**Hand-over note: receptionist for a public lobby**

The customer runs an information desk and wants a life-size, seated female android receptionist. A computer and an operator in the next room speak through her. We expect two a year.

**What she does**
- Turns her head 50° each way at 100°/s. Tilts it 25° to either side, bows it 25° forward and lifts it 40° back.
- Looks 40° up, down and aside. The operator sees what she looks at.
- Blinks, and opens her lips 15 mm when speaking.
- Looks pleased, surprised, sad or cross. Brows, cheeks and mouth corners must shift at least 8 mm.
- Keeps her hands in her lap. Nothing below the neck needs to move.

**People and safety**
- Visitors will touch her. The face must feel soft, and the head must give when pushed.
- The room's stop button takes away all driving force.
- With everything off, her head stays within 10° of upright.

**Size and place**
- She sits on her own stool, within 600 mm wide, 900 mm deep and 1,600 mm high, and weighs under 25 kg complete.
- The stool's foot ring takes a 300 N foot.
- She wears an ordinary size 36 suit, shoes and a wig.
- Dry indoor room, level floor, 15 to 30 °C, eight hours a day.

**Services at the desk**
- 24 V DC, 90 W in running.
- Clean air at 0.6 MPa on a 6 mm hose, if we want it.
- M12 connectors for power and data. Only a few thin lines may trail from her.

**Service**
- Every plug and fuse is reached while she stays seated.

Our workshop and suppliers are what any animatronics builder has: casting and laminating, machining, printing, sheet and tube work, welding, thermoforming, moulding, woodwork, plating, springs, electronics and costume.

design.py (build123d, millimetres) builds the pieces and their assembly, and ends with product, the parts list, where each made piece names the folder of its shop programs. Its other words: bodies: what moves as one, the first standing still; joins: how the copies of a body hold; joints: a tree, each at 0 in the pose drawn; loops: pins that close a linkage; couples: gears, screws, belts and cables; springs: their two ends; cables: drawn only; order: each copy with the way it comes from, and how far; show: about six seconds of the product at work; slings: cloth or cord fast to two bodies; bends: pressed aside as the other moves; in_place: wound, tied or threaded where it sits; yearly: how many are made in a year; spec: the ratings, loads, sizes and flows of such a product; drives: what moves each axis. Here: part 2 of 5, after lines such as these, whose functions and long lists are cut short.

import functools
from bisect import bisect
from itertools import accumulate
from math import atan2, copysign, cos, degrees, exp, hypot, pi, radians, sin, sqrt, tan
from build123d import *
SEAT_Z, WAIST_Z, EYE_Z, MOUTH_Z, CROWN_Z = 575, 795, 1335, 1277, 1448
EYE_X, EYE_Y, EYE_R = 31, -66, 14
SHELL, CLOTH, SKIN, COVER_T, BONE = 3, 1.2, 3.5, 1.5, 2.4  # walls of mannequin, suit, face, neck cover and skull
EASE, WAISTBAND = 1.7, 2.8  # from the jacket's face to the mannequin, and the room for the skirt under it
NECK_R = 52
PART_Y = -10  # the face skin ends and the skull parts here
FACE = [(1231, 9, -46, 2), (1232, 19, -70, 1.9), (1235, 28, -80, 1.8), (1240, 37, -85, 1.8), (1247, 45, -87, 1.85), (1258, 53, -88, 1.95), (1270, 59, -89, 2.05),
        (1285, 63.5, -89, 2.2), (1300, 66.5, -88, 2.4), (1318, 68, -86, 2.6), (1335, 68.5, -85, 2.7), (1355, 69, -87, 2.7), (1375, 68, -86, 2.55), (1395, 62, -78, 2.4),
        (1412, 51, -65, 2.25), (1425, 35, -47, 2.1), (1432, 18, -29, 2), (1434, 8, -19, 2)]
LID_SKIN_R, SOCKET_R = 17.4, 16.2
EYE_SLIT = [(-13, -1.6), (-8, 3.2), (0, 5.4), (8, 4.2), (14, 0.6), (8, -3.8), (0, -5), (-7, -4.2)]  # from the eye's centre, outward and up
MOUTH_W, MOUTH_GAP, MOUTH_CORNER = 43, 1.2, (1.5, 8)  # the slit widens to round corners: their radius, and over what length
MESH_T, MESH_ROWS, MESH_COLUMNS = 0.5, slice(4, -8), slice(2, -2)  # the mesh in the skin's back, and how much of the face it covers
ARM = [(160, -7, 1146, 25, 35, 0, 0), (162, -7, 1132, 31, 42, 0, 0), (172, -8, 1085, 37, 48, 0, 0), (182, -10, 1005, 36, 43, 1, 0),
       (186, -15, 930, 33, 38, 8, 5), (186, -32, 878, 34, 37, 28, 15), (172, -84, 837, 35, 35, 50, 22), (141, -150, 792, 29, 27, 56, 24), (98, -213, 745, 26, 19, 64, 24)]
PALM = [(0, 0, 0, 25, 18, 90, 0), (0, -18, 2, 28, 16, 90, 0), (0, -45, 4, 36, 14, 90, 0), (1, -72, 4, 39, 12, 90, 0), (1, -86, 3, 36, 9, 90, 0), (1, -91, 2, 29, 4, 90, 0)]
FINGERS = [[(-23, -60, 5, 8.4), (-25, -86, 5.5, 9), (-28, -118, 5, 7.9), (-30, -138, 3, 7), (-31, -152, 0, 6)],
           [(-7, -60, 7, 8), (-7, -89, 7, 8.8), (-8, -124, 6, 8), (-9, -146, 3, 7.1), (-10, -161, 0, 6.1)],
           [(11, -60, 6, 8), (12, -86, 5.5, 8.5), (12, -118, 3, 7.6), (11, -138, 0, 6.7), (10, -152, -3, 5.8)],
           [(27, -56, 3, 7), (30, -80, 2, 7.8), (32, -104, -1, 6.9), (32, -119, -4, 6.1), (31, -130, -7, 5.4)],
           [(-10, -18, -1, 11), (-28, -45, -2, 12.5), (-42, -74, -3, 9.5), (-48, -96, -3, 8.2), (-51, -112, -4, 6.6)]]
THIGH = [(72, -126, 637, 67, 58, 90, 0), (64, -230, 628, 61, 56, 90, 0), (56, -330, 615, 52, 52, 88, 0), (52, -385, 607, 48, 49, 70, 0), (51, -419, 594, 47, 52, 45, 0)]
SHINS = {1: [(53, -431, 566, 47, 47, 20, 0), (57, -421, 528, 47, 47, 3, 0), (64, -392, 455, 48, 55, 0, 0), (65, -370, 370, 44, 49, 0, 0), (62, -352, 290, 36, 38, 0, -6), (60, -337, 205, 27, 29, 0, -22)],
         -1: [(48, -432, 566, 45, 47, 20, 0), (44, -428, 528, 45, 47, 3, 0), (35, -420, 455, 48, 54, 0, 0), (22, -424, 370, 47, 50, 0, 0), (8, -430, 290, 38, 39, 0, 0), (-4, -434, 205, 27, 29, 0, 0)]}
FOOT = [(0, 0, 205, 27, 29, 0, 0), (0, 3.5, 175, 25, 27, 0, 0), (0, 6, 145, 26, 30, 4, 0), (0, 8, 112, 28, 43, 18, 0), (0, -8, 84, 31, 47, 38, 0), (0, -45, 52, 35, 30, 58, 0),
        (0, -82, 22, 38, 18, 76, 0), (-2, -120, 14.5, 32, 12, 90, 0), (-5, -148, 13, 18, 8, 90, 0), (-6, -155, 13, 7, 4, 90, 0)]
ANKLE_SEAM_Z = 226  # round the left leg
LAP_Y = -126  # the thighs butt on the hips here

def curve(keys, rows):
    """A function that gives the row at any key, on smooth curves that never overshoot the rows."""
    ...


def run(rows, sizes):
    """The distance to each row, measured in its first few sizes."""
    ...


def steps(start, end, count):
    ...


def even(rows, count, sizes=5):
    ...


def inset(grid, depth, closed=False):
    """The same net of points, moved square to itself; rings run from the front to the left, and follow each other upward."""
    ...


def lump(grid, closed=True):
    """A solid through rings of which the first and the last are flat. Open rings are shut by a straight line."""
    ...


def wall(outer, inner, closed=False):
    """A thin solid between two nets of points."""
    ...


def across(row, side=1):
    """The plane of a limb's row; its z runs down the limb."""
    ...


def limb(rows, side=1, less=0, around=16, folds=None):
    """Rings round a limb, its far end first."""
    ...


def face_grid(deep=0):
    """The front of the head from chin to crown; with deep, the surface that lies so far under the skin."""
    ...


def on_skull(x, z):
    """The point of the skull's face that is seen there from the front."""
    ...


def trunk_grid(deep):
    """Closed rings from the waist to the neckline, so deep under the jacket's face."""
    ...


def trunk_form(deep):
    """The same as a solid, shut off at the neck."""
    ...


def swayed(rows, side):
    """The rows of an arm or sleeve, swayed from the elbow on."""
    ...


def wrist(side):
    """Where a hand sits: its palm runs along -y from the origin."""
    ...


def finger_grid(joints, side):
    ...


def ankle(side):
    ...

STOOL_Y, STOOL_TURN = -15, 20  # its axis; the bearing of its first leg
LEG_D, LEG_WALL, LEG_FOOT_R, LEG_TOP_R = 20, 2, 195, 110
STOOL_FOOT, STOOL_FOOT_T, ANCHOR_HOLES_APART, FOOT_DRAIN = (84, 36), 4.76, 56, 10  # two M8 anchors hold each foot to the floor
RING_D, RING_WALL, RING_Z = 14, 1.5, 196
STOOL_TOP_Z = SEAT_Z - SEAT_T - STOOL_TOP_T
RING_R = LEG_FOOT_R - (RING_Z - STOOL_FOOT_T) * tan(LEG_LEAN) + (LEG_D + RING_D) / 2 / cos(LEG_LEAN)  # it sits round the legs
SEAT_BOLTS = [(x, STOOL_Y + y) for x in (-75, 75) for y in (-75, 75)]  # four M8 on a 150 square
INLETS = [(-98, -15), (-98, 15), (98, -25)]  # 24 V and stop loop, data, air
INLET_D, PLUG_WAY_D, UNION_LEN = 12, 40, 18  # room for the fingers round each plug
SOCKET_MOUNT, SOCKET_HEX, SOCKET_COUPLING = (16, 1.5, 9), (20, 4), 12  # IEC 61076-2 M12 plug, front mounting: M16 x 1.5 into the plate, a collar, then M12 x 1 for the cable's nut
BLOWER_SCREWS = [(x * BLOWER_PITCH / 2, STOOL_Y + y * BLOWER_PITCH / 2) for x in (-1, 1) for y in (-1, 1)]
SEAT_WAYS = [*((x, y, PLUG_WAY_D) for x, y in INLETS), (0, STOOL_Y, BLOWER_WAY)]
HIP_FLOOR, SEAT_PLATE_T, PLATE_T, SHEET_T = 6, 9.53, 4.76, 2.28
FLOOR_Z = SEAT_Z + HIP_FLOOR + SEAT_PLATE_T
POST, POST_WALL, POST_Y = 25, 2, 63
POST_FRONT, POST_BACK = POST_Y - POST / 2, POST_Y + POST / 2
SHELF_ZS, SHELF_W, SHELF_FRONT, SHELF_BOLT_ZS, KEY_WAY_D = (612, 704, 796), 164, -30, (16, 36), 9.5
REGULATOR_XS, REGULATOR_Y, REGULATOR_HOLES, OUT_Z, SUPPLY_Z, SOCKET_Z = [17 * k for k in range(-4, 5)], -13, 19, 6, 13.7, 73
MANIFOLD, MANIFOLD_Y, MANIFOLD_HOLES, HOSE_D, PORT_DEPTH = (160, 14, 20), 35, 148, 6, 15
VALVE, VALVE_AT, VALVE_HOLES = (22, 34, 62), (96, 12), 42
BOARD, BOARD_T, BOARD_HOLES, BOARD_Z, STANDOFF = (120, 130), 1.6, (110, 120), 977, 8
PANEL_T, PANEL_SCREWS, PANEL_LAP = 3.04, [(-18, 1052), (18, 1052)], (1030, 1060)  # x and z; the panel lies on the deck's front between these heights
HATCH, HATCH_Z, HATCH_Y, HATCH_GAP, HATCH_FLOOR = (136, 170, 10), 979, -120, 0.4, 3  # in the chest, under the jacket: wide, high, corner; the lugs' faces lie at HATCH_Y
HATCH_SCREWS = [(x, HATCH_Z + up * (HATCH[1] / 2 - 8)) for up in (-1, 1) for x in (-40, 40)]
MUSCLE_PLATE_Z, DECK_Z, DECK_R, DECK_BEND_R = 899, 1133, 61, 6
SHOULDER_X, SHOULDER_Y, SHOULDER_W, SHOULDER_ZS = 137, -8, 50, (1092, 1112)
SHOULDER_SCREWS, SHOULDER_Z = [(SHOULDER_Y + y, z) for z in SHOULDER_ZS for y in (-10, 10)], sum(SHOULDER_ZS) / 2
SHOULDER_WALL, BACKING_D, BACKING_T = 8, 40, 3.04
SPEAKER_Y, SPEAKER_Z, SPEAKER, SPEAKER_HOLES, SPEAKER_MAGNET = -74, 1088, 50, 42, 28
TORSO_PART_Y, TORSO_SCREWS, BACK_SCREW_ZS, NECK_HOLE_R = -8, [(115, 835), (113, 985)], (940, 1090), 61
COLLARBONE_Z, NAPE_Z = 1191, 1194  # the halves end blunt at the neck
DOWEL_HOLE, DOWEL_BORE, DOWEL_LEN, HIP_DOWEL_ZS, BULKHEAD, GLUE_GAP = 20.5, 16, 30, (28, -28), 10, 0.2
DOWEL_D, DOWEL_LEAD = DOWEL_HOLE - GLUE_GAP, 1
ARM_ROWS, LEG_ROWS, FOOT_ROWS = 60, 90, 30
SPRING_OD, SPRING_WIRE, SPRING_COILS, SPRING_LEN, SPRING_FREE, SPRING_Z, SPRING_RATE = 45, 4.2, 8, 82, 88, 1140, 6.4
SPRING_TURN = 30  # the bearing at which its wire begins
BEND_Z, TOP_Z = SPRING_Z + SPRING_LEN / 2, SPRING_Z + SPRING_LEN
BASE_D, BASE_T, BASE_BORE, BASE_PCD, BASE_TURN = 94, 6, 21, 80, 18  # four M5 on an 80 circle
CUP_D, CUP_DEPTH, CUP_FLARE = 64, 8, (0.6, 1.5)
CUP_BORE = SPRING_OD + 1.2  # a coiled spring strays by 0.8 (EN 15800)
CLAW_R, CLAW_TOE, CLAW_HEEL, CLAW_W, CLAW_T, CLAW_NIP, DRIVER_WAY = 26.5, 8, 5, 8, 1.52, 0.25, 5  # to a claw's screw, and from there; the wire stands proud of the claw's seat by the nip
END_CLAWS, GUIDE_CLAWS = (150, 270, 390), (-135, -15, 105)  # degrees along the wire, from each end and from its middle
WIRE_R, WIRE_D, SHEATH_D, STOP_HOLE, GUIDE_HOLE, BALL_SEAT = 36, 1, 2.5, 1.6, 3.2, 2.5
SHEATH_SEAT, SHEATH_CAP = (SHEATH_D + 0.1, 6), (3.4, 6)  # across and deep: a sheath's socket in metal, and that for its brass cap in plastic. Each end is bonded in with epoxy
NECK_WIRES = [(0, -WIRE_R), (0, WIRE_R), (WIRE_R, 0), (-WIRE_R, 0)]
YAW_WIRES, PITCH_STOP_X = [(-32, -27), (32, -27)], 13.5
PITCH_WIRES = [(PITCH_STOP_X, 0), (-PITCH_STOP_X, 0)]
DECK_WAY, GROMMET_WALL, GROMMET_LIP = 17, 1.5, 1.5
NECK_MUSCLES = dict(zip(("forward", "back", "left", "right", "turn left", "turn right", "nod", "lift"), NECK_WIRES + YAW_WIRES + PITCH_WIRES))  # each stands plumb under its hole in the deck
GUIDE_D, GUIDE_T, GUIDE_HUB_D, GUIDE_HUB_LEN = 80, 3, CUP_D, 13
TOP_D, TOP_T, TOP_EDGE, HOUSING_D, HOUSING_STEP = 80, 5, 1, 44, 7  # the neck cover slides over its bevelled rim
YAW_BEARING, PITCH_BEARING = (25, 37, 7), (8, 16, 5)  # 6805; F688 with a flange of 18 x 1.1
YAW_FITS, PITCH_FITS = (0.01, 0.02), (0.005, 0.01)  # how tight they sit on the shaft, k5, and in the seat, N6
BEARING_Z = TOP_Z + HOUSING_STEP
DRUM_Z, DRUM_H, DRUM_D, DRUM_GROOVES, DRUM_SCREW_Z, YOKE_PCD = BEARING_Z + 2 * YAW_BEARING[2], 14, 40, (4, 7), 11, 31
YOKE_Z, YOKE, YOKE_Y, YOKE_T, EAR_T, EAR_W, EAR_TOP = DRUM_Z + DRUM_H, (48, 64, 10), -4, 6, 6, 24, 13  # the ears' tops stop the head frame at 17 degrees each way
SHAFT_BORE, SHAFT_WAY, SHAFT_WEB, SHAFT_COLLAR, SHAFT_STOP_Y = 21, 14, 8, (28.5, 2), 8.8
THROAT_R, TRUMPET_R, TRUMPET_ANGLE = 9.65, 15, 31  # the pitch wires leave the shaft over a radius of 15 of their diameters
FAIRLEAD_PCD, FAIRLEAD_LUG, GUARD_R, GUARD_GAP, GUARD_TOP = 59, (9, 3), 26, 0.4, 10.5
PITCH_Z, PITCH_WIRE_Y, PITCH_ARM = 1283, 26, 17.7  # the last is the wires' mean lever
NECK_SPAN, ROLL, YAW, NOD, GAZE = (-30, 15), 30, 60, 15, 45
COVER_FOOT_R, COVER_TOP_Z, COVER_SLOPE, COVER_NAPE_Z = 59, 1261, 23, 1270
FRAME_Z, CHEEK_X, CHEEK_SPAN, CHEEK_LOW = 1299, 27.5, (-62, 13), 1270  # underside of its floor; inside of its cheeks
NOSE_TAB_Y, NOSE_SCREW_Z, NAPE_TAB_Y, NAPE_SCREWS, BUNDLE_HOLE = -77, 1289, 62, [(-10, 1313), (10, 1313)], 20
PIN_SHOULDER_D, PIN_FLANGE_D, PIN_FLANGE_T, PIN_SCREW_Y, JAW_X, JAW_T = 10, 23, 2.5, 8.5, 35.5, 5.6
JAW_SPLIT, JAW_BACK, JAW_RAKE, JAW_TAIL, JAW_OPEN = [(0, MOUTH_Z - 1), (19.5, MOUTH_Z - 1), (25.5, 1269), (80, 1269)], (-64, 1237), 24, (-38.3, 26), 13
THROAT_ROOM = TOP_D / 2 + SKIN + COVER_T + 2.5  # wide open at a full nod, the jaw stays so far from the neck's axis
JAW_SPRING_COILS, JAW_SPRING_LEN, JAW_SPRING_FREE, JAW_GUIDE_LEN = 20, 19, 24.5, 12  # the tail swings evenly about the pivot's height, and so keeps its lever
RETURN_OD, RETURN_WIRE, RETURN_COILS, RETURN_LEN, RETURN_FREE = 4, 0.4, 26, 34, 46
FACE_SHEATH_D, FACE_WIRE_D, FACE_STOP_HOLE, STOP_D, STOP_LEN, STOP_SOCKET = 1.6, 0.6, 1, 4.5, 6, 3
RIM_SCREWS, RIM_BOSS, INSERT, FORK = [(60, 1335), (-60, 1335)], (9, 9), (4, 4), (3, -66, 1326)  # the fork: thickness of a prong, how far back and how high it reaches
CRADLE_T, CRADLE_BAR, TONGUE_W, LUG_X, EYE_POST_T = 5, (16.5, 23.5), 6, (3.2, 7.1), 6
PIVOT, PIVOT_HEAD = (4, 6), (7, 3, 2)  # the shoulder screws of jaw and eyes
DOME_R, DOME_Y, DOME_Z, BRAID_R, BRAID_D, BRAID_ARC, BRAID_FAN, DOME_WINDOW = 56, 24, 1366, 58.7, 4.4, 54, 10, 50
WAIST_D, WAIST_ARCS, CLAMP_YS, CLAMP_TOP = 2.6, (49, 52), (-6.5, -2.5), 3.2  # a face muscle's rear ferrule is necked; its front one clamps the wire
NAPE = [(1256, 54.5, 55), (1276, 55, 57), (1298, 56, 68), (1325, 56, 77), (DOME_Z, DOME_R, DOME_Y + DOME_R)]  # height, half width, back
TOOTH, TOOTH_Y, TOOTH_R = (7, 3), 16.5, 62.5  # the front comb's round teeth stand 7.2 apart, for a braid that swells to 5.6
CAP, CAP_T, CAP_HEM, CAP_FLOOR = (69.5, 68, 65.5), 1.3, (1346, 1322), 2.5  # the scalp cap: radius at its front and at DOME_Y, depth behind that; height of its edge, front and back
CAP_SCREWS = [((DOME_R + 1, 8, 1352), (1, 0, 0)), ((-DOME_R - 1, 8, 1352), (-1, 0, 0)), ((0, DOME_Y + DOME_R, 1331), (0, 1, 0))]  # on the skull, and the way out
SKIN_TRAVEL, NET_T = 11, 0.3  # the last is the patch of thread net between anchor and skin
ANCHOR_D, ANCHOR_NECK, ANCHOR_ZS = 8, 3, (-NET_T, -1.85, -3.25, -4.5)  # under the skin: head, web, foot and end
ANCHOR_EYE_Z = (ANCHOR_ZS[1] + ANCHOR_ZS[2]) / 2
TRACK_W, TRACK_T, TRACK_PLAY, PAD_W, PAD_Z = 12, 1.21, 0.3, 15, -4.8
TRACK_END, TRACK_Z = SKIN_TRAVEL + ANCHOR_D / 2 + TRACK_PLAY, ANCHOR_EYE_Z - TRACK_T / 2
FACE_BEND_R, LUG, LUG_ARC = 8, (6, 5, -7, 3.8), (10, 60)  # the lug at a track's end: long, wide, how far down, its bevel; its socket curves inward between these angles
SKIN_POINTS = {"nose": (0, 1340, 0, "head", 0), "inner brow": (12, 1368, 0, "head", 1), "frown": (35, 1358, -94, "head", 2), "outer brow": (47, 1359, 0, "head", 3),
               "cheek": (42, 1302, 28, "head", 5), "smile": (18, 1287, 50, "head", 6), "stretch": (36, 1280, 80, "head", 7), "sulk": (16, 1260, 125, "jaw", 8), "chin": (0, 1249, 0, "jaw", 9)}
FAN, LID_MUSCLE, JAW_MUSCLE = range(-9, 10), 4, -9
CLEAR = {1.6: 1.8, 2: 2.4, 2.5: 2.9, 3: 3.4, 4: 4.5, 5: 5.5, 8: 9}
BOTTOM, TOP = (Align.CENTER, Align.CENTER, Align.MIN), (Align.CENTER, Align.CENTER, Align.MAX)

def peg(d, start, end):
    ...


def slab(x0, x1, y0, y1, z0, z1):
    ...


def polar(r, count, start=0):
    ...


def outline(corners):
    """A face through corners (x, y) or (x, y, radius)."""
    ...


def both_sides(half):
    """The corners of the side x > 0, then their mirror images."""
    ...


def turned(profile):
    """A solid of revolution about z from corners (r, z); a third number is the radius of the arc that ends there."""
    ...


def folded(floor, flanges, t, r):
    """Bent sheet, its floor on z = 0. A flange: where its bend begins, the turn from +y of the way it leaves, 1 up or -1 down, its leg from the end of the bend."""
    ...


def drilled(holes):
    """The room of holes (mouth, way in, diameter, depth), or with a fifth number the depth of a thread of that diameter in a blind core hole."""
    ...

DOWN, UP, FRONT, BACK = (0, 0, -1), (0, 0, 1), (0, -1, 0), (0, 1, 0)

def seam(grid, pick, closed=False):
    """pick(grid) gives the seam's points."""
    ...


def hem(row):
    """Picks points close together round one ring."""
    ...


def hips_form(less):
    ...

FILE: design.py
def make_hips():
    lap = lambda y, z: Plane.YZ * outline([(y, 560), (y, z), (y - 40, z + 40), (-260, z + 40), (-260, 560)])
    with BuildPart() as room:
        add(hips_form(SHELL))
        extrude(lap(LAP_Y + BULKHEAD, 700), 200, both=True, mode=Mode.SUBTRACT)
        split(bisect_by=Plane.XY.offset(SEAT_Z + HIP_FLOOR))
    with BuildPart() as hips:
        add(hips_form(0))
        extrude(lap(LAP_Y, 697), 200, both=True, mode=Mode.SUBTRACT)
        add(room.part, mode=Mode.SUBTRACT)
        add(drilled([((x, y, SEAT_Z), UP, d, HIP_FLOOR + 1) for x, y, d in SEAT_WAYS + [(*at, CLEAR[8]) for at in SEAT_BOLTS]]), mode=Mode.SUBTRACT)
        add(drilled([((0, 95, z + up), (0, 1, 0), KEY_WAY_D, 40) for z in SHELF_ZS[:2] for up in SHELF_BOLT_ZS]), mode=Mode.SUBTRACT)  # to the shelves' bolts
        add(drilled([(at, (0, 1, 0), DOWEL_HOLE, BULKHEAD + 1) for side in (1, -1) for at in hip_dowels(side)]), mode=Mode.SUBTRACT)
    return hips.part


@functools.cache
def torso_shell():
    screws = [(side * x, z) for x, z in TORSO_SCREWS for side in (1, -1)]
    middle, shoulders = trunk_form(EASE + SHELL / 2), [slab(side * (SHOULDER_X - 1), side * 200, -120, 120, 1040, 1200) for side in (1, -1)]
    with BuildPart() as bosses:
        add([slab(x - copysign(6, x), x * 1.2, TORSO_PART_Y - 16, TORSO_PART_Y + 10, z - 6, z + 6) for x, z in screws])
        add([peg(16, (0, POST_BACK, z), (0, 110, z)) for z in BACK_SCREW_ZS])
        add(middle, mode=Mode.INTERSECT)
    with BuildPart() as torso:
        add(wall(trunk_grid(EASE), trunk_grid(EASE + SHELL), True))
        add(bosses.part)
        add(shoulders, mode=Mode.SUBTRACT)
        for side, shoulder in zip((1, -1), shoulders):  # armholes with a blunt edge
            extrude(Pos(side, 0) * (middle & shoulder).faces().filter_by(Plane.YZ)[0], 7, (-side, 0, 0), mode=Mode.SUBTRACT)
        add(peg(2 * NECK_HOLE_R + 4, (0, 0, 1120), (0, 0, 1230)), mode=Mode.SUBTRACT)
    return torso.part, screws


def hatch_prism(less, start=HATCH_Y + 20):
    wide, high, corner = HATCH
    with BuildSketch(Plane((0, start, HATCH_Z), (1, 0, 0), FRONT), mode=Mode.PRIVATE) as opening:
        RectangleRounded(wide - 2 * less, high - 2 * less, corner - less)
    return Solid.extrude(opening.sketch.face(), (0, -60, 0))


def make_torso_front():
    """Its hatch lays the control board open."""
    shell, screws = torso_shell()
    with BuildPart() as lugs:
        add([slab(x - 6, x + 6, HATCH_Y + 8, -170, z - copysign(6, z - HATCH_Z), z + copysign(15, z - HATCH_Z)) for x, z in HATCH_SCREWS])
        add(trunk_form(EASE + SHELL / 2), mode=Mode.INTERSECT)
        add(hatch_prism(-HATCH_GAP, HATCH_Y), mode=Mode.SUBTRACT)
    with BuildPart() as front:
        add(shell)
        split(bisect_by=Plane.XZ.offset(-TORSO_PART_Y))
        split(bisect_by=Plane.XY.offset(COLLARBONE_Z), keep=Keep.BOTTOM)
        add(hatch_prism(0), mode=Mode.SUBTRACT)
        add(lugs.part)
        add(drilled([((x, HATCH_Y, z), BACK, INSERT[0], 9) for x, z in HATCH_SCREWS]), mode=Mode.SUBTRACT)
        add(drilled([((x, TORSO_PART_Y, z), (0, -1, 0), 2.3, 12) for x, z in screws]), mode=Mode.SUBTRACT)
        add(drilled([((x, -90, SPEAKER_Z + z), (0, -1, 0), 6, 60) for x, z in [(0.01, 0), *polar(11, 6, 30)]]), mode=Mode.SUBTRACT)  # the voice's way out
    return front.part


def make_chest_hatch():
    """Unbutton the jacket and undo its four screws: every plug and fuse faces the opening."""
    with BuildPart() as bosses:
        add([peg(11, (x, HATCH_Y, z), (x, -170, z)) for x, z in HATCH_SCREWS])
        add(trunk_form(EASE + SHELL / 2), mode=Mode.INTERSECT)
    with BuildPart() as hatch:
        add(torso_shell()[0])
        add(hatch_prism(HATCH_GAP), mode=Mode.INTERSECT)
        add(bosses.part)
        for d, start in ((CLEAR[3], 0), (6.5, HATCH_FLOOR)):
            add(drilled([((x, HATCH_Y - start, z), FRONT, d, 40) for x, z in HATCH_SCREWS]), mode=Mode.SUBTRACT)
    return hatch.part


def make_torso_back():
    shell, screws = torso_shell()
    with BuildPart() as back:
        add(shell)
        split(bisect_by=Plane.XZ.offset(-TORSO_PART_Y), keep=Keep.BOTTOM)
        split(bisect_by=Plane.XY.offset(NAPE_Z), keep=Keep.BOTTOM)
        add(drilled([((x, TORSO_PART_Y, z), (0, 1, 0), CLEAR[3], 8) for x, z in screws]), mode=Mode.SUBTRACT)
        for x, z in screws:  # the screwdriver's ways, which end square to the wall
            way = outline([(copysign(u, x), v) for u, v in ((150, TORSO_PART_Y + 7), (80, TORSO_PART_Y + 7), (80, 40), (120, 80), (150, 80))])
            extrude(Pos(0, 0, z) * way, 3.5, both=True, mode=Mode.SUBTRACT)
        add(drilled([hole for z in BACK_SCREW_ZS for hole in (((0, POST_BACK, z), (0, 1, 0), CLEAR[4], 5), ((0, POST_BACK + 4, z), (0, 1, 0), 10, 30))]), mode=Mode.SUBTRACT)
    return back.part


def limb_room(rows, side):
    """The hollow of a limb, which is shut at both ends."""
    grid, room = limb(rows, side), []
    for row, ring, under in zip(rows[::-1], grid, inset(grid, 1, True)):
        axis = across(row, side).z_dir
        ways = [q - p - axis * (q - p).dot(axis) for p, q in zip(ring, under)]
        room.append([p + way * SHELL / way.dot(way) for p, way in zip(ring, ways)])
    for row, end, within in ((rows[-1], 0, 1), (rows[0], -1, -2)):
        room[end] = [p + (q - p) * SHELL / abs((q - p).dot(across(row, side).z_dir)) for p, q in zip(room[end], room[within])]
    return lump(room)


def hip_dowels(side):
    return [(side * THIGH[0][0], LAP_Y, THIGH[0][2] + up) for up in HIP_DOWEL_ZS]


def leg_rows(side):
    """From the hip to the toes."""
    foot = [(side * p.X, p.Y, p.Z, *row[3:6], SHINS[side][-1][-1]) for row in FOOT[1:] for p in [(ankle(side) * Pos(side * row[0], *row[1:3])).position]]
    rows = THIGH + SHINS[side] + foot
    keys = run(rows, 5)
    return list(map(curve(keys, rows), steps(0, keys[-2], LEG_ROWS)))


def make_leg(side):
    rows = leg_rows(side)
    grid = limb(rows, side)
    with BuildPart() as leg:
        add(lump(grid))
        if side > 0:
            add(seam(grid, hem(sum(row[2] < ANKLE_SEAM_Z for row in rows)), True), mode=Mode.SUBTRACT)
        add(limb_room(rows, side), mode=Mode.SUBTRACT)
        add(drilled([(at, FRONT, DOWEL_HOLE, SHELL + 2) for at in hip_dowels(side)]), mode=Mode.SUBTRACT)
    return leg.part


def hand_plane(side):
    return across(swayed(ARM, side)[-1], side)


def shoulder_flat(side, less=0):
    return slab(0, side * (SHOULDER_X + less), -90, 90, 1000, 1170)


def make_arm(side):
    """Its shoulder face is a thick pad. The backing plate and its screws go in by a window in the outer wall, under the sleeve."""
    rows, out, cuff = swayed(even(ARM, ARM_ROWS), side), (side, 0, 0), hand_plane(side)
    with BuildPart() as arm:
        add(lump(limb(rows, side)))
        add(shoulder_flat(side), mode=Mode.SUBTRACT)
        add(limb_room(rows, side) - shoulder_flat(side, SHOULDER_WALL), mode=Mode.SUBTRACT)
        add(drilled([((side * SHOULDER_X, y, z), out, CLEAR[5], SHOULDER_WALL + 1) for y, z in SHOULDER_SCREWS]), mode=Mode.SUBTRACT)
        add(drilled([((side * (SHOULDER_X + 2 * SHOULDER_WALL), SHOULDER_Y, SHOULDER_Z), out, BACKING_D + 2, 70), (tuple(cuff.origin), tuple(-cuff.z_dir), DOWEL_HOLE, SHELL + 2)]), mode=Mode.SUBTRACT)
    return arm.part


def make_backing_plate():
    """It spreads the load of a shoulder's four screws over the arm's wall."""
    with BuildPart() as plate:
        with BuildSketch():
            Circle(BACKING_D / 2)
            with Locations(*((y - SHOULDER_Y, z - SHOULDER_Z) for y, z in SHOULDER_SCREWS)):
                Circle(CLEAR[5] / 2, mode=Mode.SUBTRACT)
        extrude(amount=BACKING_T)
    return plate.part


def make_hand(side):
    """It stands on its wrist."""
    local = lambda grid: [[hand_plane(side).to_local_coords((wrist(side) * Pos(p)).position) for p in ring] for ring in grid]
    palm = local(limb(even(PALM, 18), side))
    palm[-1] = [hand_plane(side).to_local_coords(p) for p in limb(swayed(ARM[-1:], side), side)[0]]
    with BuildPart() as hand:
        add(lump(palm))
        for joints in FINGERS:
            add(lump(local(finger_grid(joints, side))))
        Cylinder(DOWEL_HOLE / 2, DOWEL_LEN / 2 + 1, align=BOTTOM, mode=Mode.SUBTRACT)
    return hand.part


def make_dowel():
    with BuildPart() as dowel:
        with BuildSketch():
            Circle(DOWEL_D / 2)
            Circle(DOWEL_BORE / 2, mode=Mode.SUBTRACT)
        extrude(amount=DOWEL_LEN)
        chamfer(dowel.edges().filter_by(GeomType.CIRCLE).sort_by(SortBy.RADIUS)[-2:].sort_by(Axis.Z)[-1], DOWEL_LEAD)
    return dowel.part


@functools.cache
def make_tube(d, thick, length):
    """A length of round stock, from z = 0: pins, sleeves, and the room of a coil spring."""
    with BuildPart() as tube:
        with BuildSketch():
            Circle(d / 2)
            if thick:
                Circle(d / 2 - thick, mode=Mode.SUBTRACT)
        extrude(amount=length)
    return tube.part


# ---------------------------------------------------------------- Skin and skull
def neck_room(r):
    return peg(2 * r, (0, 0, 1200), (0, 0, 1300))


def eye_sockets():
    return [Pos(side * EYE_X, EYE_Y, EYE_Z) * Rot(90, 0, 0) * Solid.make_sphere(SOCKET_R) for side in (1, -1)]


def face_openings():
    """The slits of the eyes and the mouth, as prisms along y."""
    slits = []
    for side in (1, -1):
        rim = [(side * (EYE_X + u), EYE_Y - 1, EYE_Z + v) for u, v in EYE_SLIT]
        slits.append(Solid.extrude(Face(Wire([Edge.make_spline(rim[:5]), Edge.make_spline(rim[4:] + rim[:1])])), (0, -30, 0)))
    with BuildSketch(Plane((0, -72, MOUTH_Z), (1, 0, 0), (0, -1, 0)), mode=Mode.PRIVATE) as mouth:
        r, taper = MOUTH_CORNER
        end = MOUTH_W / 2 - r
        with BuildLine():
            for side in (1, -1):
                Polyline((-end, side * r), (taper - end, side * MOUTH_GAP / 2), (end - taper, side * MOUTH_GAP / 2), (end, side * r))
                ThreePointArc((side * end, r), (side * (end + r), 0), (side * end, -r))
        make_face()
    return [*slits, Solid.extrude(mouth.sketch.face(), (0, -30, 0))]


@functools.cache
def skin_forms():
    """The whole skin, and what reaches from behind it to the mesh's depth."""
    with BuildPart(mode=Mode.PRIVATE) as skin:
        add(wall(face_grid(), face_grid(SKIN)))
        add([neck_room(NECK_R), *eye_sockets()], mode=Mode.SUBTRACT)
        add(face_openings(), mode=Mode.SUBTRACT)
    return skin.part, wall(*([ring[MESH_COLUMNS] for ring in inset(face_grid(SKIN), deep)[MESH_ROWS]] for deep in (-MESH_T, 1)))


def make_face_skin():
    whole, layer = skin_forms()
    with BuildPart() as skin:
        add(whole)
        add(layer, mode=Mode.SUBTRACT)
    return skin.part


def make_skin_mesh():
    """Stretch mesh, drawn over the mould's core; the gel soaks through it. It follows the skin to twice its length and then locks: so it spreads each anchor's pull, and keeps the corners of mouth and eyes from tearing."""
    whole, layer = skin_forms()
    with BuildPart() as mesh:
        add(whole)
        add(layer, mode=Mode.INTERSECT)
    return mesh.part


def cover_form(less):
    """What one face of the neck cover encloses, from the deck up. Its rim dips under the chin, and ends below the jaw's tail at the nape."""
    top = COVER_NAPE_Z - DECK_Z
    with BuildPart(mode=Mode.PRIVATE) as form:
        add(turned([(0, 0), (COVER_FOOT_R - less, 0), (COVER_FOOT_R - 1 - less, 17), (NECK_R - less, 66, -210), (NECK_R - less, top), (0, top)]))
        split(bisect_by=Plane((0, 0, COVER_TOP_Z - DECK_Z), (1, 0, 0), (0, -sin(radians(COVER_SLOPE)), cos(radians(COVER_SLOPE)))), keep=Keep.BOTTOM)
    return form.part


def make_neck_cover():
    with BuildPart() as cover:
        add(cover_form(0))
        add(cover_form(COVER_T), mode=Mode.SUBTRACT)
    return cover.part


@functools.cache
def skin_points():
    """For each point of the skin: the plane of its anchor, with x along the pull; what it slides on; its muscle's place."""
    points = {}
    for name, (x, z, way, on, place) in SKIN_POINTS.items():
        for side, word in ((1, "left "), (-1, "right ")) if x else ((1, ""),):
            dx, dz, start, far = side * sin(radians(way)), cos(radians(way)), on_skull(side * x, z), SKIN_TRAVEL
            for _ in range(3):
                far *= SKIN_TRAVEL / (on_skull(side * x + dx * far, z + dz * far) - start).length
            pull, mx, mz = (on_skull(side * x + dx * far, z + dz * far) - start).normalized(), side * x + dx * far / 2, z + dz * far / 2
            out = pull.cross(on_skull(mx - 3 * dz, mz + 3 * dx) - on_skull(mx + 3 * dz, mz - 3 * dx))
            plane = Plane(origin=start, x_dir=pull, z_dir=out)
            rim = [plane.from_local_coords(p) for p in polar(ANCHOR_D / 2, 8)]
            points[word + name] = (plane.offset(NET_T / 3 + min((on_skull(p.X, p.Z) - p).dot(plane.z_dir) for p in rim)), on, side * place)
    return points


def in_lug(angle, on=0):
    """A point of a sheath in its anchor's plane: where its socket has curved so far inward, and then so far straight on."""
    a, first = radians(angle), radians(LUG_ARC[0])
    return Vector(TRACK_END + FACE_BEND_R * (sin(a) - sin(first)) + on * cos(a), 0, ANCHOR_EYE_Z + FACE_BEND_R * (cos(a) - cos(first)) - on * sin(a))


def anchor_guides(on):
    """Pads behind the skull's wall, each with a lug for the sheath, and their pockets: a ledge for the track, and under it a slot whose ends stop the anchor's foot."""
    with BuildPart(mode=Mode.PRIVATE) as pad:
        extrude(Pos(0, 0, PAD_Z) * track_outline(PAD_W, TRACK_END + 1.6), 1 - PAD_Z)
        long, wide, low, bevel = LUG
        extrude(Pos(TRACK_END, 0) * (Plane.XZ * outline([(-1, 1), (-1, low), (long - bevel, low), (long, low + bevel), (long, 1)])), wide / 2, both=True)
    with BuildPart(mode=Mode.PRIVATE) as way:
        extrude(Pos(0, 0, TRACK_Z - GLUE_GAP / 2) * track_outline(TRACK_W + 2 * GLUE_GAP, TRACK_END + GLUE_GAP), 8)
        with BuildSketch(Plane((SKIN_TRAVEL / 2, 0, 0))):
            SlotCenterToCenter(SKIN_TRAVEL, ANCHOR_D + 2 * TRACK_PLAY)
        extrude(amount=LUG[2] - 1)
        axis = Axis(in_lug(0) - Vector(0, 0, FACE_BEND_R), (0, 1, 0))
        add(Solid.revolve(Face(Wire.make_circle((FACE_SHEATH_D + GLUE_GAP) / 2, Plane(in_lug(0), z_dir=(1, 0, 0)))), LUG_ARC[1] + 10, axis))
    planes = [plane for plane, body, _ in skin_points().values() if body == on]
    return [p.location * pad.part & skull_core() for p in planes], [p.location * way.part for p in planes]


@functools.cache
def skull_core():
    """All that lies behind the middle of the skull's wall."""
    return lump(face_grid(SKIN + BONE / 2), False)


@functools.cache
def skull_wall():
    return wall(face_grid(SKIN), face_grid(SKIN + BONE))


def below_bite(gap):
    """All that lies under the line between skull and jaw."""
    return Solid.extrude(Plane.XZ * outline(both_sides([(x, z + gap) for x, z in JAW_SPLIT[1:]] + [(80, 1200)])), (0, -130, 0))


def tooth_gaps(z0, z1):
    return [Plane(on_skull(x, MOUTH_Z - 1)).location * slab(-0.4, 0.4, -4, 0.7, z0, z1) for x in (-14.5, -7.5, 0, 7.5, 14.5)]


def make_skull_front():
    """A fork stands on the head frame astride the eye post, and centres the face on the eyes. One screw at the nose and two at the temples hold it."""
    pads, ways = anchor_guides("head")
    with BuildPart(mode=Mode.PRIVATE) as fork:
        with BuildSketch(Plane.XY.offset(FRAME_Z + SHEET_T + 0.1)):
            inner, outer = EYE_POST_T / 2 + 0.15, EYE_POST_T / 2 + FORK[0]
            for side in (1, -1):
                add(outline([(side * x, y) for x, y in ((inner, -110), (outer, -110), (outer, FORK[1]), (inner + 1, FORK[1]), (inner, FORK[1] - 1.5))]))
        extrude(amount=FORK[2] - FRAME_Z - SHEET_T - 0.1)
        add(skull_core(), mode=Mode.INTERSECT)
    with BuildPart() as skull:
        add(skull_wall())
        add(below_bite(0.4), mode=Mode.SUBTRACT)
        with BuildSketch(Plane.XZ.offset(55)):
            with Locations((EYE_X - 2, EYE_Z), (2 - EYE_X, EYE_Z)):
                RectangleRounded(41, 28, 10)
        extrude(amount=45, mode=Mode.SUBTRACT)  # orbits
        add(peg(11, (0, NOSE_TAB_Y, NOSE_SCREW_Z), (0, NOSE_TAB_Y - 8.5, NOSE_SCREW_Z)))
        add([fork.part, *(peg(RIM_BOSS[0], (x, PART_Y, z), (x, PART_Y - RIM_BOSS[1], z)) for x, z in RIM_SCREWS)])
        add(pads)
        add(ways + tooth_gaps(-1, 5), mode=Mode.SUBTRACT)
        add(drilled([((x, PART_Y, z), FRONT, INSERT[0], RIM_BOSS[1] - 2) for x, z in RIM_SCREWS]), mode=Mode.SUBTRACT)
        add(drilled([((0, NOSE_TAB_Y, NOSE_SCREW_Z), (0, -1, 0), CLEAR[3], 7), ((0, NOSE_TAB_Y - 6, NOSE_SCREW_Z), (0, -1, 0), 6.5, 20)]), mode=Mode.SUBTRACT)
    return skull.part


def make_jaw():
    """It is open under the chin, where only skin meets the throat."""
    pads, ways = anchor_guides("jaw")
    tail_y, tail_z = JAW_TAIL[1], FRAME_Z - JAW_SPRING_LEN
    ramus = outline([(6, PITCH_Z + 6, 5), (-6, PITCH_Z + 6, 5), (-9, 1271), (-16, 1266), (-70, 1266), (-70, 1258), (-8, 1259, 8), (6, 1272, 4)])
    with BuildPart() as arms:
        for side in (1, -1):
            extrude(Plane.YZ.offset(side * JAW_X) * ramus, JAW_T, (side, 0, 0))
        add(skull_core().fuse(slab(-50, 50, -30, 20, 1250, 1300)), mode=Mode.INTERSECT)
        extrude(Plane.YZ.offset(-JAW_X) * outline([(0, PITCH_Z + 3), (0, tail_z - 10), (tail_y - 4, tail_z - 4), (tail_y, tail_z - 4), (tail_y, tail_z + 1.5), (tail_y - 8, tail_z + 1.5)]), JAW_T, (-1, 0, 0))
        add(peg(RETURN_OD + 3, (*JAW_TAIL, tail_z - 4), (*JAW_TAIL, tail_z + 1.5)))
    with BuildPart() as jaw:
        add(skull_wall())
        add(below_bite(-0.4), mode=Mode.INTERSECT)
        split(bisect_by=Plane((0, *JAW_BACK), z_dir=(0, -cos(radians(JAW_RAKE)), sin(radians(JAW_RAKE)))))
        add([arms.part, *pads])
        add(peg(2 * THROAT_ROOM, (0, 0, BEND_Z), (0, 0, TOP_Z + 2 * TOP_T)).rotate(Axis((0, 0, PITCH_Z), (1, 0, 0)), -NOD - JAW_OPEN), mode=Mode.SUBTRACT)
        add(ways + tooth_gaps(-5, 1), mode=Mode.SUBTRACT)
        add(peg(PIVOT[0] + 0.3, (-50, 0, PITCH_Z), (50, 0, PITCH_Z)), mode=Mode.SUBTRACT)
        add(drilled([((*JAW_TAIL, tail_z), UP, RETURN_OD + 0.5, 3), ((*JAW_TAIL, tail_z), DOWN, 2, 6)]), mode=Mode.SUBTRACT)  # for the spring and the wire
    return jaw.part


def fan(place):
    """A face muscle's place on the dome: z points out from the dome's axis, and y back along it."""
    return Pos(0, 0, DOME_Z) * Rot(0, place * BRAID_FAN, 0)


def braid(d, start, end):
    """A round bar along a face muscle's arc, between two angles from the dome's crown."""
    axis = Axis((0, DOME_Y, 0), (-1, 0, 0))
    return Solid.revolve(Face(Wire.make_circle(d / 2, Plane((0, DOME_Y, BRAID_R), z_dir=(0, 1, 0)))), end - start, axis).rotate(axis, start)


def cranium(less):
    """The back of the head, open to the front and, inside, to the neck."""
    def section(z, half, back):
        r, y = half - less, back - half
        a, b, c, d = (r, PART_Y - less, z), (r, y, z), (-r, y, z), (-r, PART_Y - less, z)
        return Wire([Edge.make_line(a, b), Edge.make_three_point_arc(b, (0, y + r, z), c), Edge.make_line(c, d), Edge.make_line(d, a)])
    r = DOME_R - less
    crown = Wire([Edge.make_line((0, PART_Y - less, DOME_Z), (r, PART_Y - less, DOME_Z)), Edge.make_line((r, PART_Y - less, DOME_Z), (r, DOME_Y, DOME_Z)),
                  Edge.make_three_point_arc((r, DOME_Y, DOME_Z), (r * sqrt(0.5), DOME_Y + r * sqrt(0.5), DOME_Z), (0, DOME_Y + r, DOME_Z)), Edge.make_line((0, DOME_Y + r, DOME_Z), (0, PART_Y - less, DOME_Z))])
    rows = [row for row in even(NAPE, 9, 3) if not less or row[0] > 1280]
    return Solid.make_loft([section(*row) for row in rows]).fuse(Solid.revolve(Face(crown), 180, Axis((0, 0, DOME_Z), (0, -1, 0))))


FLANGE_HOLES = [((fan(place) * Pos(0, PART_Y, BRAID_R)).position, BACK, FACE_STOP_HOLE, BONE) for place in FAN]


def make_skull_back():
    """The 19 face muscles lie side by side on its dome, in two combs: hooked by their necks in the rear one, lying loose between the teeth of the front one. Their sheaths stand loose in sockets of its flange."""
    rim = [(half - SKIN, z) for z, half, *_ in FACE if 1280 < z < 1365] + [((half - SKIN * (1435 - z) / 70), z - SKIN * (z - 1365) / 70 - 0.4) for z, half, *_ in FACE if z > 1365]
    comb = lambda corners: Solid.revolve(Pos(0, 0, DOME_Z) * outline(corners), 192, Axis((0, 0, DOME_Z), (0, -1, 0))).rotate(Axis((0, 0, DOME_Z), (0, 1, 0)), 6)
    on_dome = lambda r, angle: (r * cos(radians(angle)), DOME_Y + r * sin(radians(angle)))
    with BuildPart() as skull:
        add(cranium(0))
        with BuildSketch(Plane.XZ.offset(-PART_Y)):
            with BuildLine():
                edge = Spline(*both_sides(rim[:-1] + [(0, rim[-1][1])]))
                Line(edge @ 1, edge @ 0)
            make_face()
        extrude(amount=-BONE)
        with BuildSketch(*(Plane(fan(place - 0.5) * Pos(0, TOOTH_Y, TOOTH_R)) for place in [*FAN, FAN.stop])):
            SlotOverall(*TOOTH, 90)
        extrude(amount=DOME_R - 1 - TOOTH_R)
        add(comb([on_dome(r, BRAID_ARC - back) for r, back in ((DOME_R - 1, 6), (BRAID_R, 6), (BRAID_R, 0), (DOME_R - 1, 0))]))
        add(cranium(BONE), mode=Mode.SUBTRACT)
        add(neck_room(NECK_R), mode=Mode.SUBTRACT)
        for x, z in NAPE_SCREWS:
            add(slab(x - 5.5, x + 5.5, NAPE_TAB_Y, NAPE_TAB_Y + 20, z - 5.5, z + 5.5) & cranium(BONE / 2))
            add(drilled([((x, NAPE_TAB_Y, z), (0, 1, 0), CLEAR[3], 7), ((x, NAPE_TAB_Y + 6, z), (0, 1, 0), 6.5, 20)]), mode=Mode.SUBTRACT)
        add([peg(RIM_BOSS[0], at, Vector(at) - Vector(way) * 7) for at, way in CAP_SCREWS])
        add(drilled([(at, -Vector(way), INSERT[0], 8) for at, way in CAP_SCREWS]), mode=Mode.SUBTRACT)
        add(Solid.make_cone(DOME_WINDOW / 2 - 5, DOME_WINDOW / 2 + 10, 30, Plane((0, 60, DOME_Z), z_dir=BACK)), mode=Mode.SUBTRACT)  # for the air tubes; its edge is square to the dome
        seat = BRAID_D + GLUE_GAP
        bed = [braid(seat, BRAID_ARC - 10, WAIST_ARCS[0] + 0.2), braid(WAIST_D + GLUE_GAP, *WAIST_ARCS), braid(seat, WAIST_ARCS[1] - 0.1, BRAID_ARC + 1), peg(seat, (0, 10, BRAID_R), (0, 22, BRAID_R)),
               slab(-seat / 2 + 0.05, seat / 2 - 0.05, 10, 22, BRAID_R, BRAID_R + 4), peg(FACE_SHEATH_D + GLUE_GAP, (0, PART_Y - 1, BRAID_R), (0, PART_Y + 1.5, BRAID_R))]
        add([fan(place) * cut for place in FAN for cut in bed], mode=Mode.SUBTRACT)
        add(drilled(FLANGE_HOLES + [((x, PART_Y, z), BACK, CLEAR[3], BONE + 1) for x, z in RIM_SCREWS]), mode=Mode.SUBTRACT)
    return skull.part


def cap_form(less):
    front, middle, deep = (size - less for size in CAP)
    with BuildPart(mode=Mode.PRIVATE) as form:
        with BuildSketch(Plane.XY.offset(DOME_Z)) as plan:
            with BuildLine():
                Polyline((middle, DOME_Y), (front, PART_Y - less), (-front, PART_Y - less), (-middle, DOME_Y))
                add(Edge.make_ellipse(middle, deep, Plane((0, DOME_Y, 0)), 0, 180))
            make_face()
        extrude(amount=CAP_HEM[1] - 5 - less - DOME_Z, dir=UP)
        revolve(plan.sketch.face().split(Plane.YZ), Axis((0, 0, DOME_Z), FRONT), 180)
    return form.part

def make_scalp_cap():
    """It carries the wig, 3 mm and more clear of the swollen muscles and their wire clamps"""
    with BuildPart() as bosses:
        add([peg(10.5, at, Vector(at) + Vector(way) * 20) for at, way in CAP_SCREWS])
        add(cap_form(CAP_T / 2), mode=Mode.INTERSECT)
    with BuildPart() as cap:
        add(cap_form(0))
        add(cap_form(CAP_T), mode=Mode.SUBTRACT)
        split(bisect_by=Plane((0, PART_Y, CAP_HEM[0]), z_dir=(0, CAP_HEM[0] - CAP_HEM[1], DOME_Y + CAP[2] - PART_Y)))
        add(bosses.part)
        for d, start in ((CLEAR[3], 0), (6.5, CAP_FLOOR)):
            add(drilled([(Vector(at) + Vector(way) * start, way, d, 20) for at, way in CAP_SCREWS]), mode=Mode.SUBTRACT)
    return cap.part


# ---------------------------------------------------------------- Stool
def make_stool_leg():
    """Straight tube, sawn aslant at both ends to lie flat on its foot and under the stool's top."""
    foot, top = Vector(LEG_FOOT_R, 0, STOOL_FOOT_T), Vector(LEG_TOP_R, 0, STOOL_TOP_Z)
    spare = (top - foot).normalized() * 5
    with BuildPart() as leg:
        add(peg(LEG_D, foot - spare, top + spare))
        add(peg(LEG_D - 2 * LEG_WALL, foot - spare * 2, top + spare * 2), mode=Mode.SUBTRACT)
        add(slab(0, 2 * LEG_FOOT_R, -LEG_D, LEG_D, STOOL_FOOT_T, STOOL_TOP_Z), mode=Mode.INTERSECT)
    return leg.part


def make_foot_ring():
    with BuildPart() as ring:
        Torus(RING_R, RING_D / 2)
        Torus(RING_R, RING_D / 2 - RING_WALL, mode=Mode.SUBTRACT)
    return ring.part


def make_stool_foot():
    """Two anchors, which are left out, hold it to the floor. By the hole under the leg the plating bath runs out."""
    with BuildPart() as foot:
        with BuildSketch():
            SlotOverall(*STOOL_FOOT, 90)
            with GridLocations(1, ANCHOR_HOLES_APART, 1, 2):
                Circle(CLEAR[8] / 2, mode=Mode.SUBTRACT)
            Circle(FOOT_DRAIN / 2, mode=Mode.SUBTRACT)
        extrude(amount=STOOL_FOOT_T)
    return foot.part


def make_seat_disc(d, t, screw_hole):
    """The stool's steel top and its wooden seat."""
    with BuildPart() as disc:
        with BuildSketch():
            with Locations((0, STOOL_Y)):
                Circle(d / 2)
            with Locations(*SEAT_BOLTS):
                Circle(CLEAR[8] / 2, mode=Mode.SUBTRACT)
            with Locations(*BLOWER_SCREWS):
                Circle(screw_hole / 2, mode=Mode.SUBTRACT)
            for x, y, way in SEAT_WAYS:
                with Locations((x, y)):
                    Circle(way / 2, mode=Mode.SUBTRACT)
        extrude(amount=t)
    return disc.part


# ---------------------------------------------------------------- Frame
VALVE_SCREWS = [(VALVE_AT[0], VALVE_AT[1] + side * VALVE_HOLES / 2) for side in (1, -1)]
SEAT_PLATE_TAPS = [((x, y, SEAT_PLATE_T), DOWN, d, SEAT_PLATE_T, SEAT_PLATE_T) for spots, d in ((SEAT_BOLTS, 8), (VALVE_SCREWS, 4), (INLETS[:2], SOCKET_MOUNT[0])) for x, y in spots]


def seat_plate_blank():
    with BuildSketch(mode=Mode.PRIVATE) as blank:
        add(outline(both_sides([(88, -103, 12), (88, -60, 8), (113, -42, 8), (113, 36, 8), (88, 48, 8), (88, 73, 12), (30, 73, 8), (22, 82, 5)])))
        with Locations(INLETS[2]):
            Circle(INLET_D / 2 + 0.2, mode=Mode.SUBTRACT)
        with Locations((0, STOOL_Y - 5)):
            RectangleRounded(120, 84, 20, mode=Mode.SUBTRACT)
    return blank.sketch.face()


def make_seat_plate():
    with BuildPart() as plate:
        extrude(seat_plate_blank(), SEAT_PLATE_T)
        add(drilled(SEAT_PLATE_TAPS), mode=Mode.SUBTRACT)
    return plate.part


POST_LEN = DECK_Z - PLATE_T - FLOOR_Z
# A shelf's bolts pass the back wall, and clamp the front wall alone.
POST_HOLES = [*(((0, side * POST / 2, z + up - FLOOR_Z), (0, -side, 0), d, 2 * POST_WALL) for side, d in ((1, KEY_WAY_D), (-1, CLEAR[5])) for z in SHELF_ZS for up in SHELF_BOLT_ZS),
              *(((0, POST / 2, z - FLOOR_Z), (0, -1, 0), 3.5, 8) for z in BACK_SCREW_ZS)]


def make_post():
    with BuildPart() as post:
        with BuildSketch():
            RectangleRounded(POST, POST, 2 * POST_WALL)
            RectangleRounded(POST - 2 * POST_WALL, POST - 2 * POST_WALL, POST_WALL, mode=Mode.SUBTRACT)
        extrude(amount=POST_LEN)
        add(drilled(POST_HOLES), mode=Mode.SUBTRACT)
    return post.part


def make_muscle_plate():
    notch = POST / 2 + 0.1
    with BuildPart() as plate:
        with BuildSketch():
            add(outline(both_sides([(9, -46, 6), (40, -36, 6), (55, -12, 6), (55, 20, 10), (28, POST_BACK - 2, 5), (notch, POST_BACK - 2), (notch, POST_FRONT)])))
            with Locations(*NECK_MUSCLES.values()):
                Circle(2.5, mode=Mode.SUBTRACT)
        extrude(amount=PLATE_T)
    return plate.part


DECK_HOLES = [*(((x, y, PLATE_T), DOWN, 5, PLATE_T, PLATE_T) for x, y in polar(BASE_PCD / 2, 4, BASE_TURN)),
              *(((x, y, PLATE_T), DOWN, GUIDE_HOLE, PLATE_T) for x, y in NECK_WIRES),
              *(((x, y, PLATE_T), DOWN, STOP_HOLE, PLATE_T) for x, y in YAW_WIRES + PITCH_WIRES),
              *(((x, SPEAKER_Y, z - DECK_Z + PLATE_T), (0, 1, 0), 4, PLATE_T, PLATE_T) for x, z in PANEL_SCREWS),
              *(((side * SHOULDER_X, y, z - DECK_Z + PLATE_T), (-side, 0, 0), 5, PLATE_T, PLATE_T) for side in (1, -1) for y, z in SHOULDER_SCREWS),
              *(((x, SPEAKER_Y, SPEAKER_Z + z - DECK_Z + PLATE_T), (0, 1, 0), 3, PLATE_T, PLATE_T) for x, z in polar(SPEAKER_HOLES / sqrt(2), 4, 45))]


def deck_blank():
    """It carries the neck; its ends fold down to the arms, and its front to the loudspeaker and the board's panel."""
    bend = DECK_BEND_R + PLATE_T
    end, front, low, y0, y1 = SHOULDER_X - bend, SPEAKER_Y + bend, DECK_Z - bend, SHOULDER_Y - SHOULDER_W / 2, SHOULDER_Y + SHOULDER_W / 2
    with BuildSketch(mode=Mode.PRIVATE) as floor:
        add(outline(both_sides([(28, front), (28, front + 4), (66, y0, 20), (end, y0), (end, y1), (DECK_R + 5, y1 + 6, 20), (46, 52, 20), (20, POST_BACK + 4, 6)])))
        Circle(DECK_WAY / 2, mode=Mode.SUBTRACT)
    leg = lambda w, length: outline([(-w / 2, 0), (w / 2, 0), (w / 2, length, 6), (-w / 2, length, 6)])
    with BuildSketch(mode=Mode.PRIVATE) as baffle:
        add(leg(56, low - PANEL_LAP[0]))
        with Locations((0, low - SPEAKER_Z)):
            Circle(SPEAKER_MAGNET / 2 + 1, mode=Mode.SUBTRACT)
    arm = leg(SHOULDER_W, low - SHOULDER_ZS[0] + 13)
    return floor.sketch.face(), [((end, SHOULDER_Y), -90, -1, arm), ((-end, SHOULDER_Y), 90, -1, arm), ((0, front), 180, -1, baffle.sketch.face())], PLATE_T, DECK_BEND_R


def make_neck_deck():
    with BuildPart() as deck:
        add(folded(*deck_blank()))
        add(drilled(DECK_HOLES), mode=Mode.SUBTRACT)
    return deck.part


REGULATOR_SCREWS = [(x, REGULATOR_Y + side * REGULATOR_HOLES / 2) for x in REGULATOR_XS for side in (1, -1)]
MANIFOLD_SCREWS = [(side * MANIFOLD_HOLES / 2, MANIFOLD_Y) for side in (1, -1)]
CLINCH, STANDOFF_D = {3: (4.2, 6.3, 1.5), 5: (6.4, 8.7, 2)}, 4.2  # self-clinching nuts: across the shank, across the body, high
SHELF_HOLES = [((0, POST_FRONT, SHEET_T + z), (0, -1, 0), CLINCH[5][0], SHEET_T) for z in SHELF_BOLT_ZS]


def shelf_blank():
    back, top = POST_FRONT - 2 * SHEET_T, SHELF_BOLT_ZS[1] + 12 - SHEET_T
    with BuildSketch(mode=Mode.PRIVATE) as floor:
        add(outline(both_sides([(SHELF_W / 2, SHELF_FRONT, 4), (SHELF_W / 2, back)])))
        with Locations(*REGULATOR_SCREWS, *MANIFOLD_SCREWS):
            Circle(CLEAR[3] / 2, mode=Mode.SUBTRACT)
    return floor.sketch.face(), [((0, back), 0, 1, outline(both_sides([(SHELF_W / 2, 0), (SHELF_W / 2, 12, 3), (14, top, 5)])))], SHEET_T, SHEET_T


def make_shelf():
    with BuildPart() as shelf:
        add(folded(*shelf_blank()))
        add(drilled(SHELF_HOLES), mode=Mode.SUBTRACT)
    return shelf.part


BOARD_SCREWS = [(x * BOARD_HOLES[0] / 2, y * BOARD_HOLES[1] / 2) for x in (-1, 1) for y in (-1, 1)]
PANEL_HOLES = [((x, y, PANEL_T), DOWN, STANDOFF_D, PANEL_T) for x, y in BOARD_SCREWS]


def panel_blank():
    """It hangs from the deck's front; its origin is the board's middle."""
    w, h, top = BOARD[0] / 2 + 3, BOARD[1] / 2 + 3, PANEL_LAP[1] - BOARD_Z
    with BuildSketch(mode=Mode.PRIVATE) as blank:
        add(outline(both_sides([(w, -h, 6), (w, h, 6), (28, top, 6)])))
        with Locations(*((x, z - BOARD_Z) for x, z in PANEL_SCREWS)):
            Circle(CLEAR[4] / 2, mode=Mode.SUBTRACT)
    return blank.sketch.face()


def make_board_panel():
    with BuildPart() as panel:
        extrude(panel_blank(), PANEL_T)
        add(drilled(PANEL_HOLES), mode=Mode.SUBTRACT)
    return panel.part


def make_control_board():
    with BuildPart() as board:
        with BuildSketch():
            Rectangle(*BOARD)
            with Locations(*BOARD_SCREWS):
                Circle(1.6, mode=Mode.SUBTRACT)
        extrude(amount=BOARD_T)
    return board.part


# ---------------------------------------------------------------- Neck
CHAMFER = 0.5
SEAT_UP = SPRING_Z - DECK_Z
COIL_R, COIL_PITCH, COIL_END = (SPRING_OD - SPRING_WIRE) / 2, (SPRING_LEN - 2 * SPRING_WIRE) / SPRING_COILS, 360 * (SPRING_COILS + 2)


def coil_z(angle):
    """The height of the wire's middle over the spring's foot, so many degrees along it. The first and the last turn are closed."""
    working = min(max(angle - 360, 0), 360 * SPRING_COILS)
    return (working * COIL_PITCH + (angle - working) * SPRING_WIRE) / 360


def make_neck_spring():
    """Wound to the right, its ends closed and ground."""
    with BuildPart() as spring:
        for start in range(0, COIL_END, 180):
            way = Rot(0, 0, start) * Edge.make_helix(2 * (coil_z(start + 180) - coil_z(start)), coil_z(start + 180) - coil_z(start), COIL_R, (0, 0, coil_z(start)))
            sweep(Face(Wire.make_circle(SPRING_WIRE / 2 - 0.01, Plane(way @ 0, UP if start >= 360 else DOWN, BACK))), way, is_frenet=True)
        Box(2 * SPRING_OD, 2 * SPRING_OD, SPRING_LEN, align=BOTTOM, mode=Mode.INTERSECT)
    return spring.part


def claw_seat(angle, up, origin_z):
    """Where a claw lies that presses the wire there from above (1) or below (-1), in a piece whose origin is at that height. Its x points outward, and its z away from the wire."""
    crown = SPRING_Z + coil_z(angle + up * degrees(CLAW_W / 2 / COIL_R)) + up * SPRING_WIRE / 2
    return Rot(0, 0, SPRING_TURN + angle) * Pos(CLAW_R, 0, round(crown - up * CLAW_NIP - origin_z, 1)) * Rot(90 - 90 * up, 0, 0)


BASE_SEATS, TOP_SEATS = [claw_seat(a, 1, DECK_Z) for a in END_CLAWS], [claw_seat(COIL_END - a, -1, TOP_Z) for a in END_CLAWS]
GUIDE_Z = BEND_Z - GUIDE_HUB_LEN / 2
GUIDE_SEATS = [claw_seat(COIL_END / 2 + a, up, GUIDE_Z) for up in (1, -1) for a in GUIDE_CLAWS]
claw_holes = lambda seats, *size: [(tuple(seat.position), tuple(-Plane(seat).z_dir), *size) for seat in seats]
driver_ways = lambda z, depth: [((seat.position.X, seat.position.Y, z), DOWN, DRIVER_WAY, depth) for seat in BASE_SEATS]  # to the screws of the base's claws


def claw_slot():
    """Across a cup's rim; it keeps the claw from turning."""
    return outline([(x, side * (CLAW_W / 2 + 0.2)) for x, side in ((-CLAW_TOE, -1), (18, -1), (18, 1), (-CLAW_TOE, 1))])


@functools.cache
def make_spring_claw():
    """Its toe reaches between two coils, and its screw draws it down on the wire."""
    with BuildPart() as claw:
        with BuildSketch():
            with Locations(((CLAW_HEEL - CLAW_TOE) / 2, 0)):
                RectangleRounded(CLAW_HEEL + CLAW_TOE, CLAW_W, 1)
            Circle(CLEAR[3] / 2, mode=Mode.SUBTRACT)
        extrude(amount=CLAW_T)
    return claw.part


BASE_HOLES = [*(((x, y, BASE_T), DOWN, CLEAR[5], BASE_T) for x, y in polar(BASE_PCD / 2, 4, BASE_TURN)), *(((x, y, BASE_T), DOWN, GUIDE_HOLE, BASE_T) for x, y in NECK_WIRES),
              *(((x, y, z), DOWN, SHEATH_SEAT[0], z) for wires, z in ((YAW_WIRES, BASE_T), (PITCH_WIRES, SEAT_UP)) for x, y in wires), *claw_holes(BASE_SEATS, 3, 9, 7.5)]
# Turned profiles run from the bottom face round the outside to the top, and back down the bore.
BASE_OUTSIDE = [(BASE_D / 2, 0), (BASE_D / 2, BASE_T - CHAMFER), (BASE_D / 2 - CHAMFER, BASE_T), (CUP_D / 2, BASE_T), (CUP_D / 2, SEAT_UP + CUP_DEPTH - CHAMFER), (CUP_D / 2 - CHAMFER, SEAT_UP + CUP_DEPTH)]
BASE_INSIDE = [(CUP_BORE / 2 + CUP_FLARE[0], SEAT_UP + CUP_DEPTH), (CUP_BORE / 2, SEAT_UP + CUP_DEPTH - CUP_FLARE[1]), (CUP_BORE / 2, SEAT_UP), (BASE_BORE / 2, SEAT_UP), (BASE_BORE / 2, 0)]


def make_turned(profile, holes=(), seats=()):
    """A turned piece with the claws' seats that are milled in it afterwards, and the holes that are drilled."""
    with BuildPart() as piece:
        add(turned(profile))
        for seat in seats:
            extrude(seat * claw_slot(), GUIDE_HUB_LEN, mode=Mode.SUBTRACT)
        if holes:
            add(drilled(holes), mode=Mode.SUBTRACT)
    return piece.part


def make_neck_base():
    """The spring's ground end stands in its cup, and three claws, stepped as the wire rises, clamp the end coil to the floor. So it is in the neck's top."""
    return make_turned(BASE_OUTSIDE + BASE_INSIDE, BASE_HOLES, BASE_SEATS)


GUIDE_BORE = CUP_BORE
GUIDE_OUTSIDE = [(GUIDE_D / 2, 0), (GUIDE_D / 2, GUIDE_T), (GUIDE_HUB_D / 2, GUIDE_T), (GUIDE_HUB_D / 2, GUIDE_HUB_LEN)]
GUIDE_INSIDE = [(GUIDE_BORE / 2 + CHAMFER, GUIDE_HUB_LEN), (GUIDE_BORE / 2, GUIDE_HUB_LEN - CHAMFER), (GUIDE_BORE / 2, 0)]
GUIDE_HOLES = [*(((x, y, GUIDE_T), DOWN, GUIDE_HOLE, GUIDE_T) for x, y in NECK_WIRES), *claw_holes(GUIDE_SEATS[:3], CLEAR[3], SPRING_WIRE + 1), *driver_ways(GUIDE_HUB_LEN, GUIDE_HUB_LEN)]


def make_wire_guide():
    """Three pairs of claws grip the spring's middle coil from above and below. It keeps the wires at their radius while the neck bends."""
    return make_turned(GUIDE_OUTSIDE + GUIDE_INSIDE, GUIDE_HOLES, GUIDE_SEATS)


HOUSING_H, TOP_WAY = DRUM_Z - TOP_Z, 34
TOP_CUP = [(CUP_D / 2 - CHAMFER, -CUP_DEPTH), (CUP_D / 2, CHAMFER - CUP_DEPTH), (CUP_D / 2, 0), (TOP_D / 2 - TOP_EDGE, 0), (TOP_D / 2, TOP_EDGE)]
TOP_HOUSING = [(TOP_D / 2, TOP_T - TOP_EDGE), (TOP_D / 2 - TOP_EDGE, TOP_T), (HOUSING_D / 2, TOP_T), (HOUSING_D / 2, HOUSING_H - CHAMFER), (HOUSING_D / 2 - CHAMFER, HOUSING_H)]
SEAT_R = (YAW_BEARING[1] - YAW_FITS[1]) / 2  # 6805
TOP_SEAT = [(SEAT_R + CHAMFER, HOUSING_H), (SEAT_R, HOUSING_H - CHAMFER), (SEAT_R, HOUSING_STEP), (TOP_WAY / 2, HOUSING_STEP), (TOP_WAY / 2, 0)]
TOP_POCKET = [(CUP_BORE / 2, 0), (CUP_BORE / 2, CUP_FLARE[1] - CUP_DEPTH), (CUP_BORE / 2 + CUP_FLARE[0], -CUP_DEPTH)]
FAIRLEAD_SCREWS = polar(FAIRLEAD_PCD / 2, 3, 90)
TOP_HOLES = [*(((x, y, TOP_T), DOWN, BALL_SEAT, TOP_T) for x, y in NECK_WIRES), *(((x, y, TOP_T), DOWN, 3, 8, 6) for x, y in FAIRLEAD_SCREWS),
             *claw_holes(TOP_SEATS, 3, TOP_T + CUP_DEPTH, TOP_T + CUP_DEPTH), *driver_ways(TOP_T, TOP_T + CUP_DEPTH)]


def make_neck_top():
    return make_turned(TOP_CUP + TOP_HOUSING + TOP_SEAT + TOP_POCKET, TOP_HOLES, TOP_SEATS)


SHAFT_LEN, SHAFT_R = YOKE_Z + YOKE_T - BEARING_Z, YAW_BEARING[0] / 2
SHAFT_OUTSIDE = [(SHAFT_COLLAR[0] / 2, -SHAFT_COLLAR[1]), (SHAFT_COLLAR[0] / 2, 0), (SHAFT_R + YAW_FITS[0] / 2, 0), (SHAFT_R + YAW_FITS[0] / 2, 2 * YAW_BEARING[2] - 0.5), (SHAFT_R - 0.02, 2 * YAW_BEARING[2]),
                 (SHAFT_R - 0.02, SHAFT_LEN - 0.3), (SHAFT_R - 0.32, SHAFT_LEN)]
THROAT_Z = SHAFT_LEN - TRUMPET_R * sin(radians(TRUMPET_ANGLE))
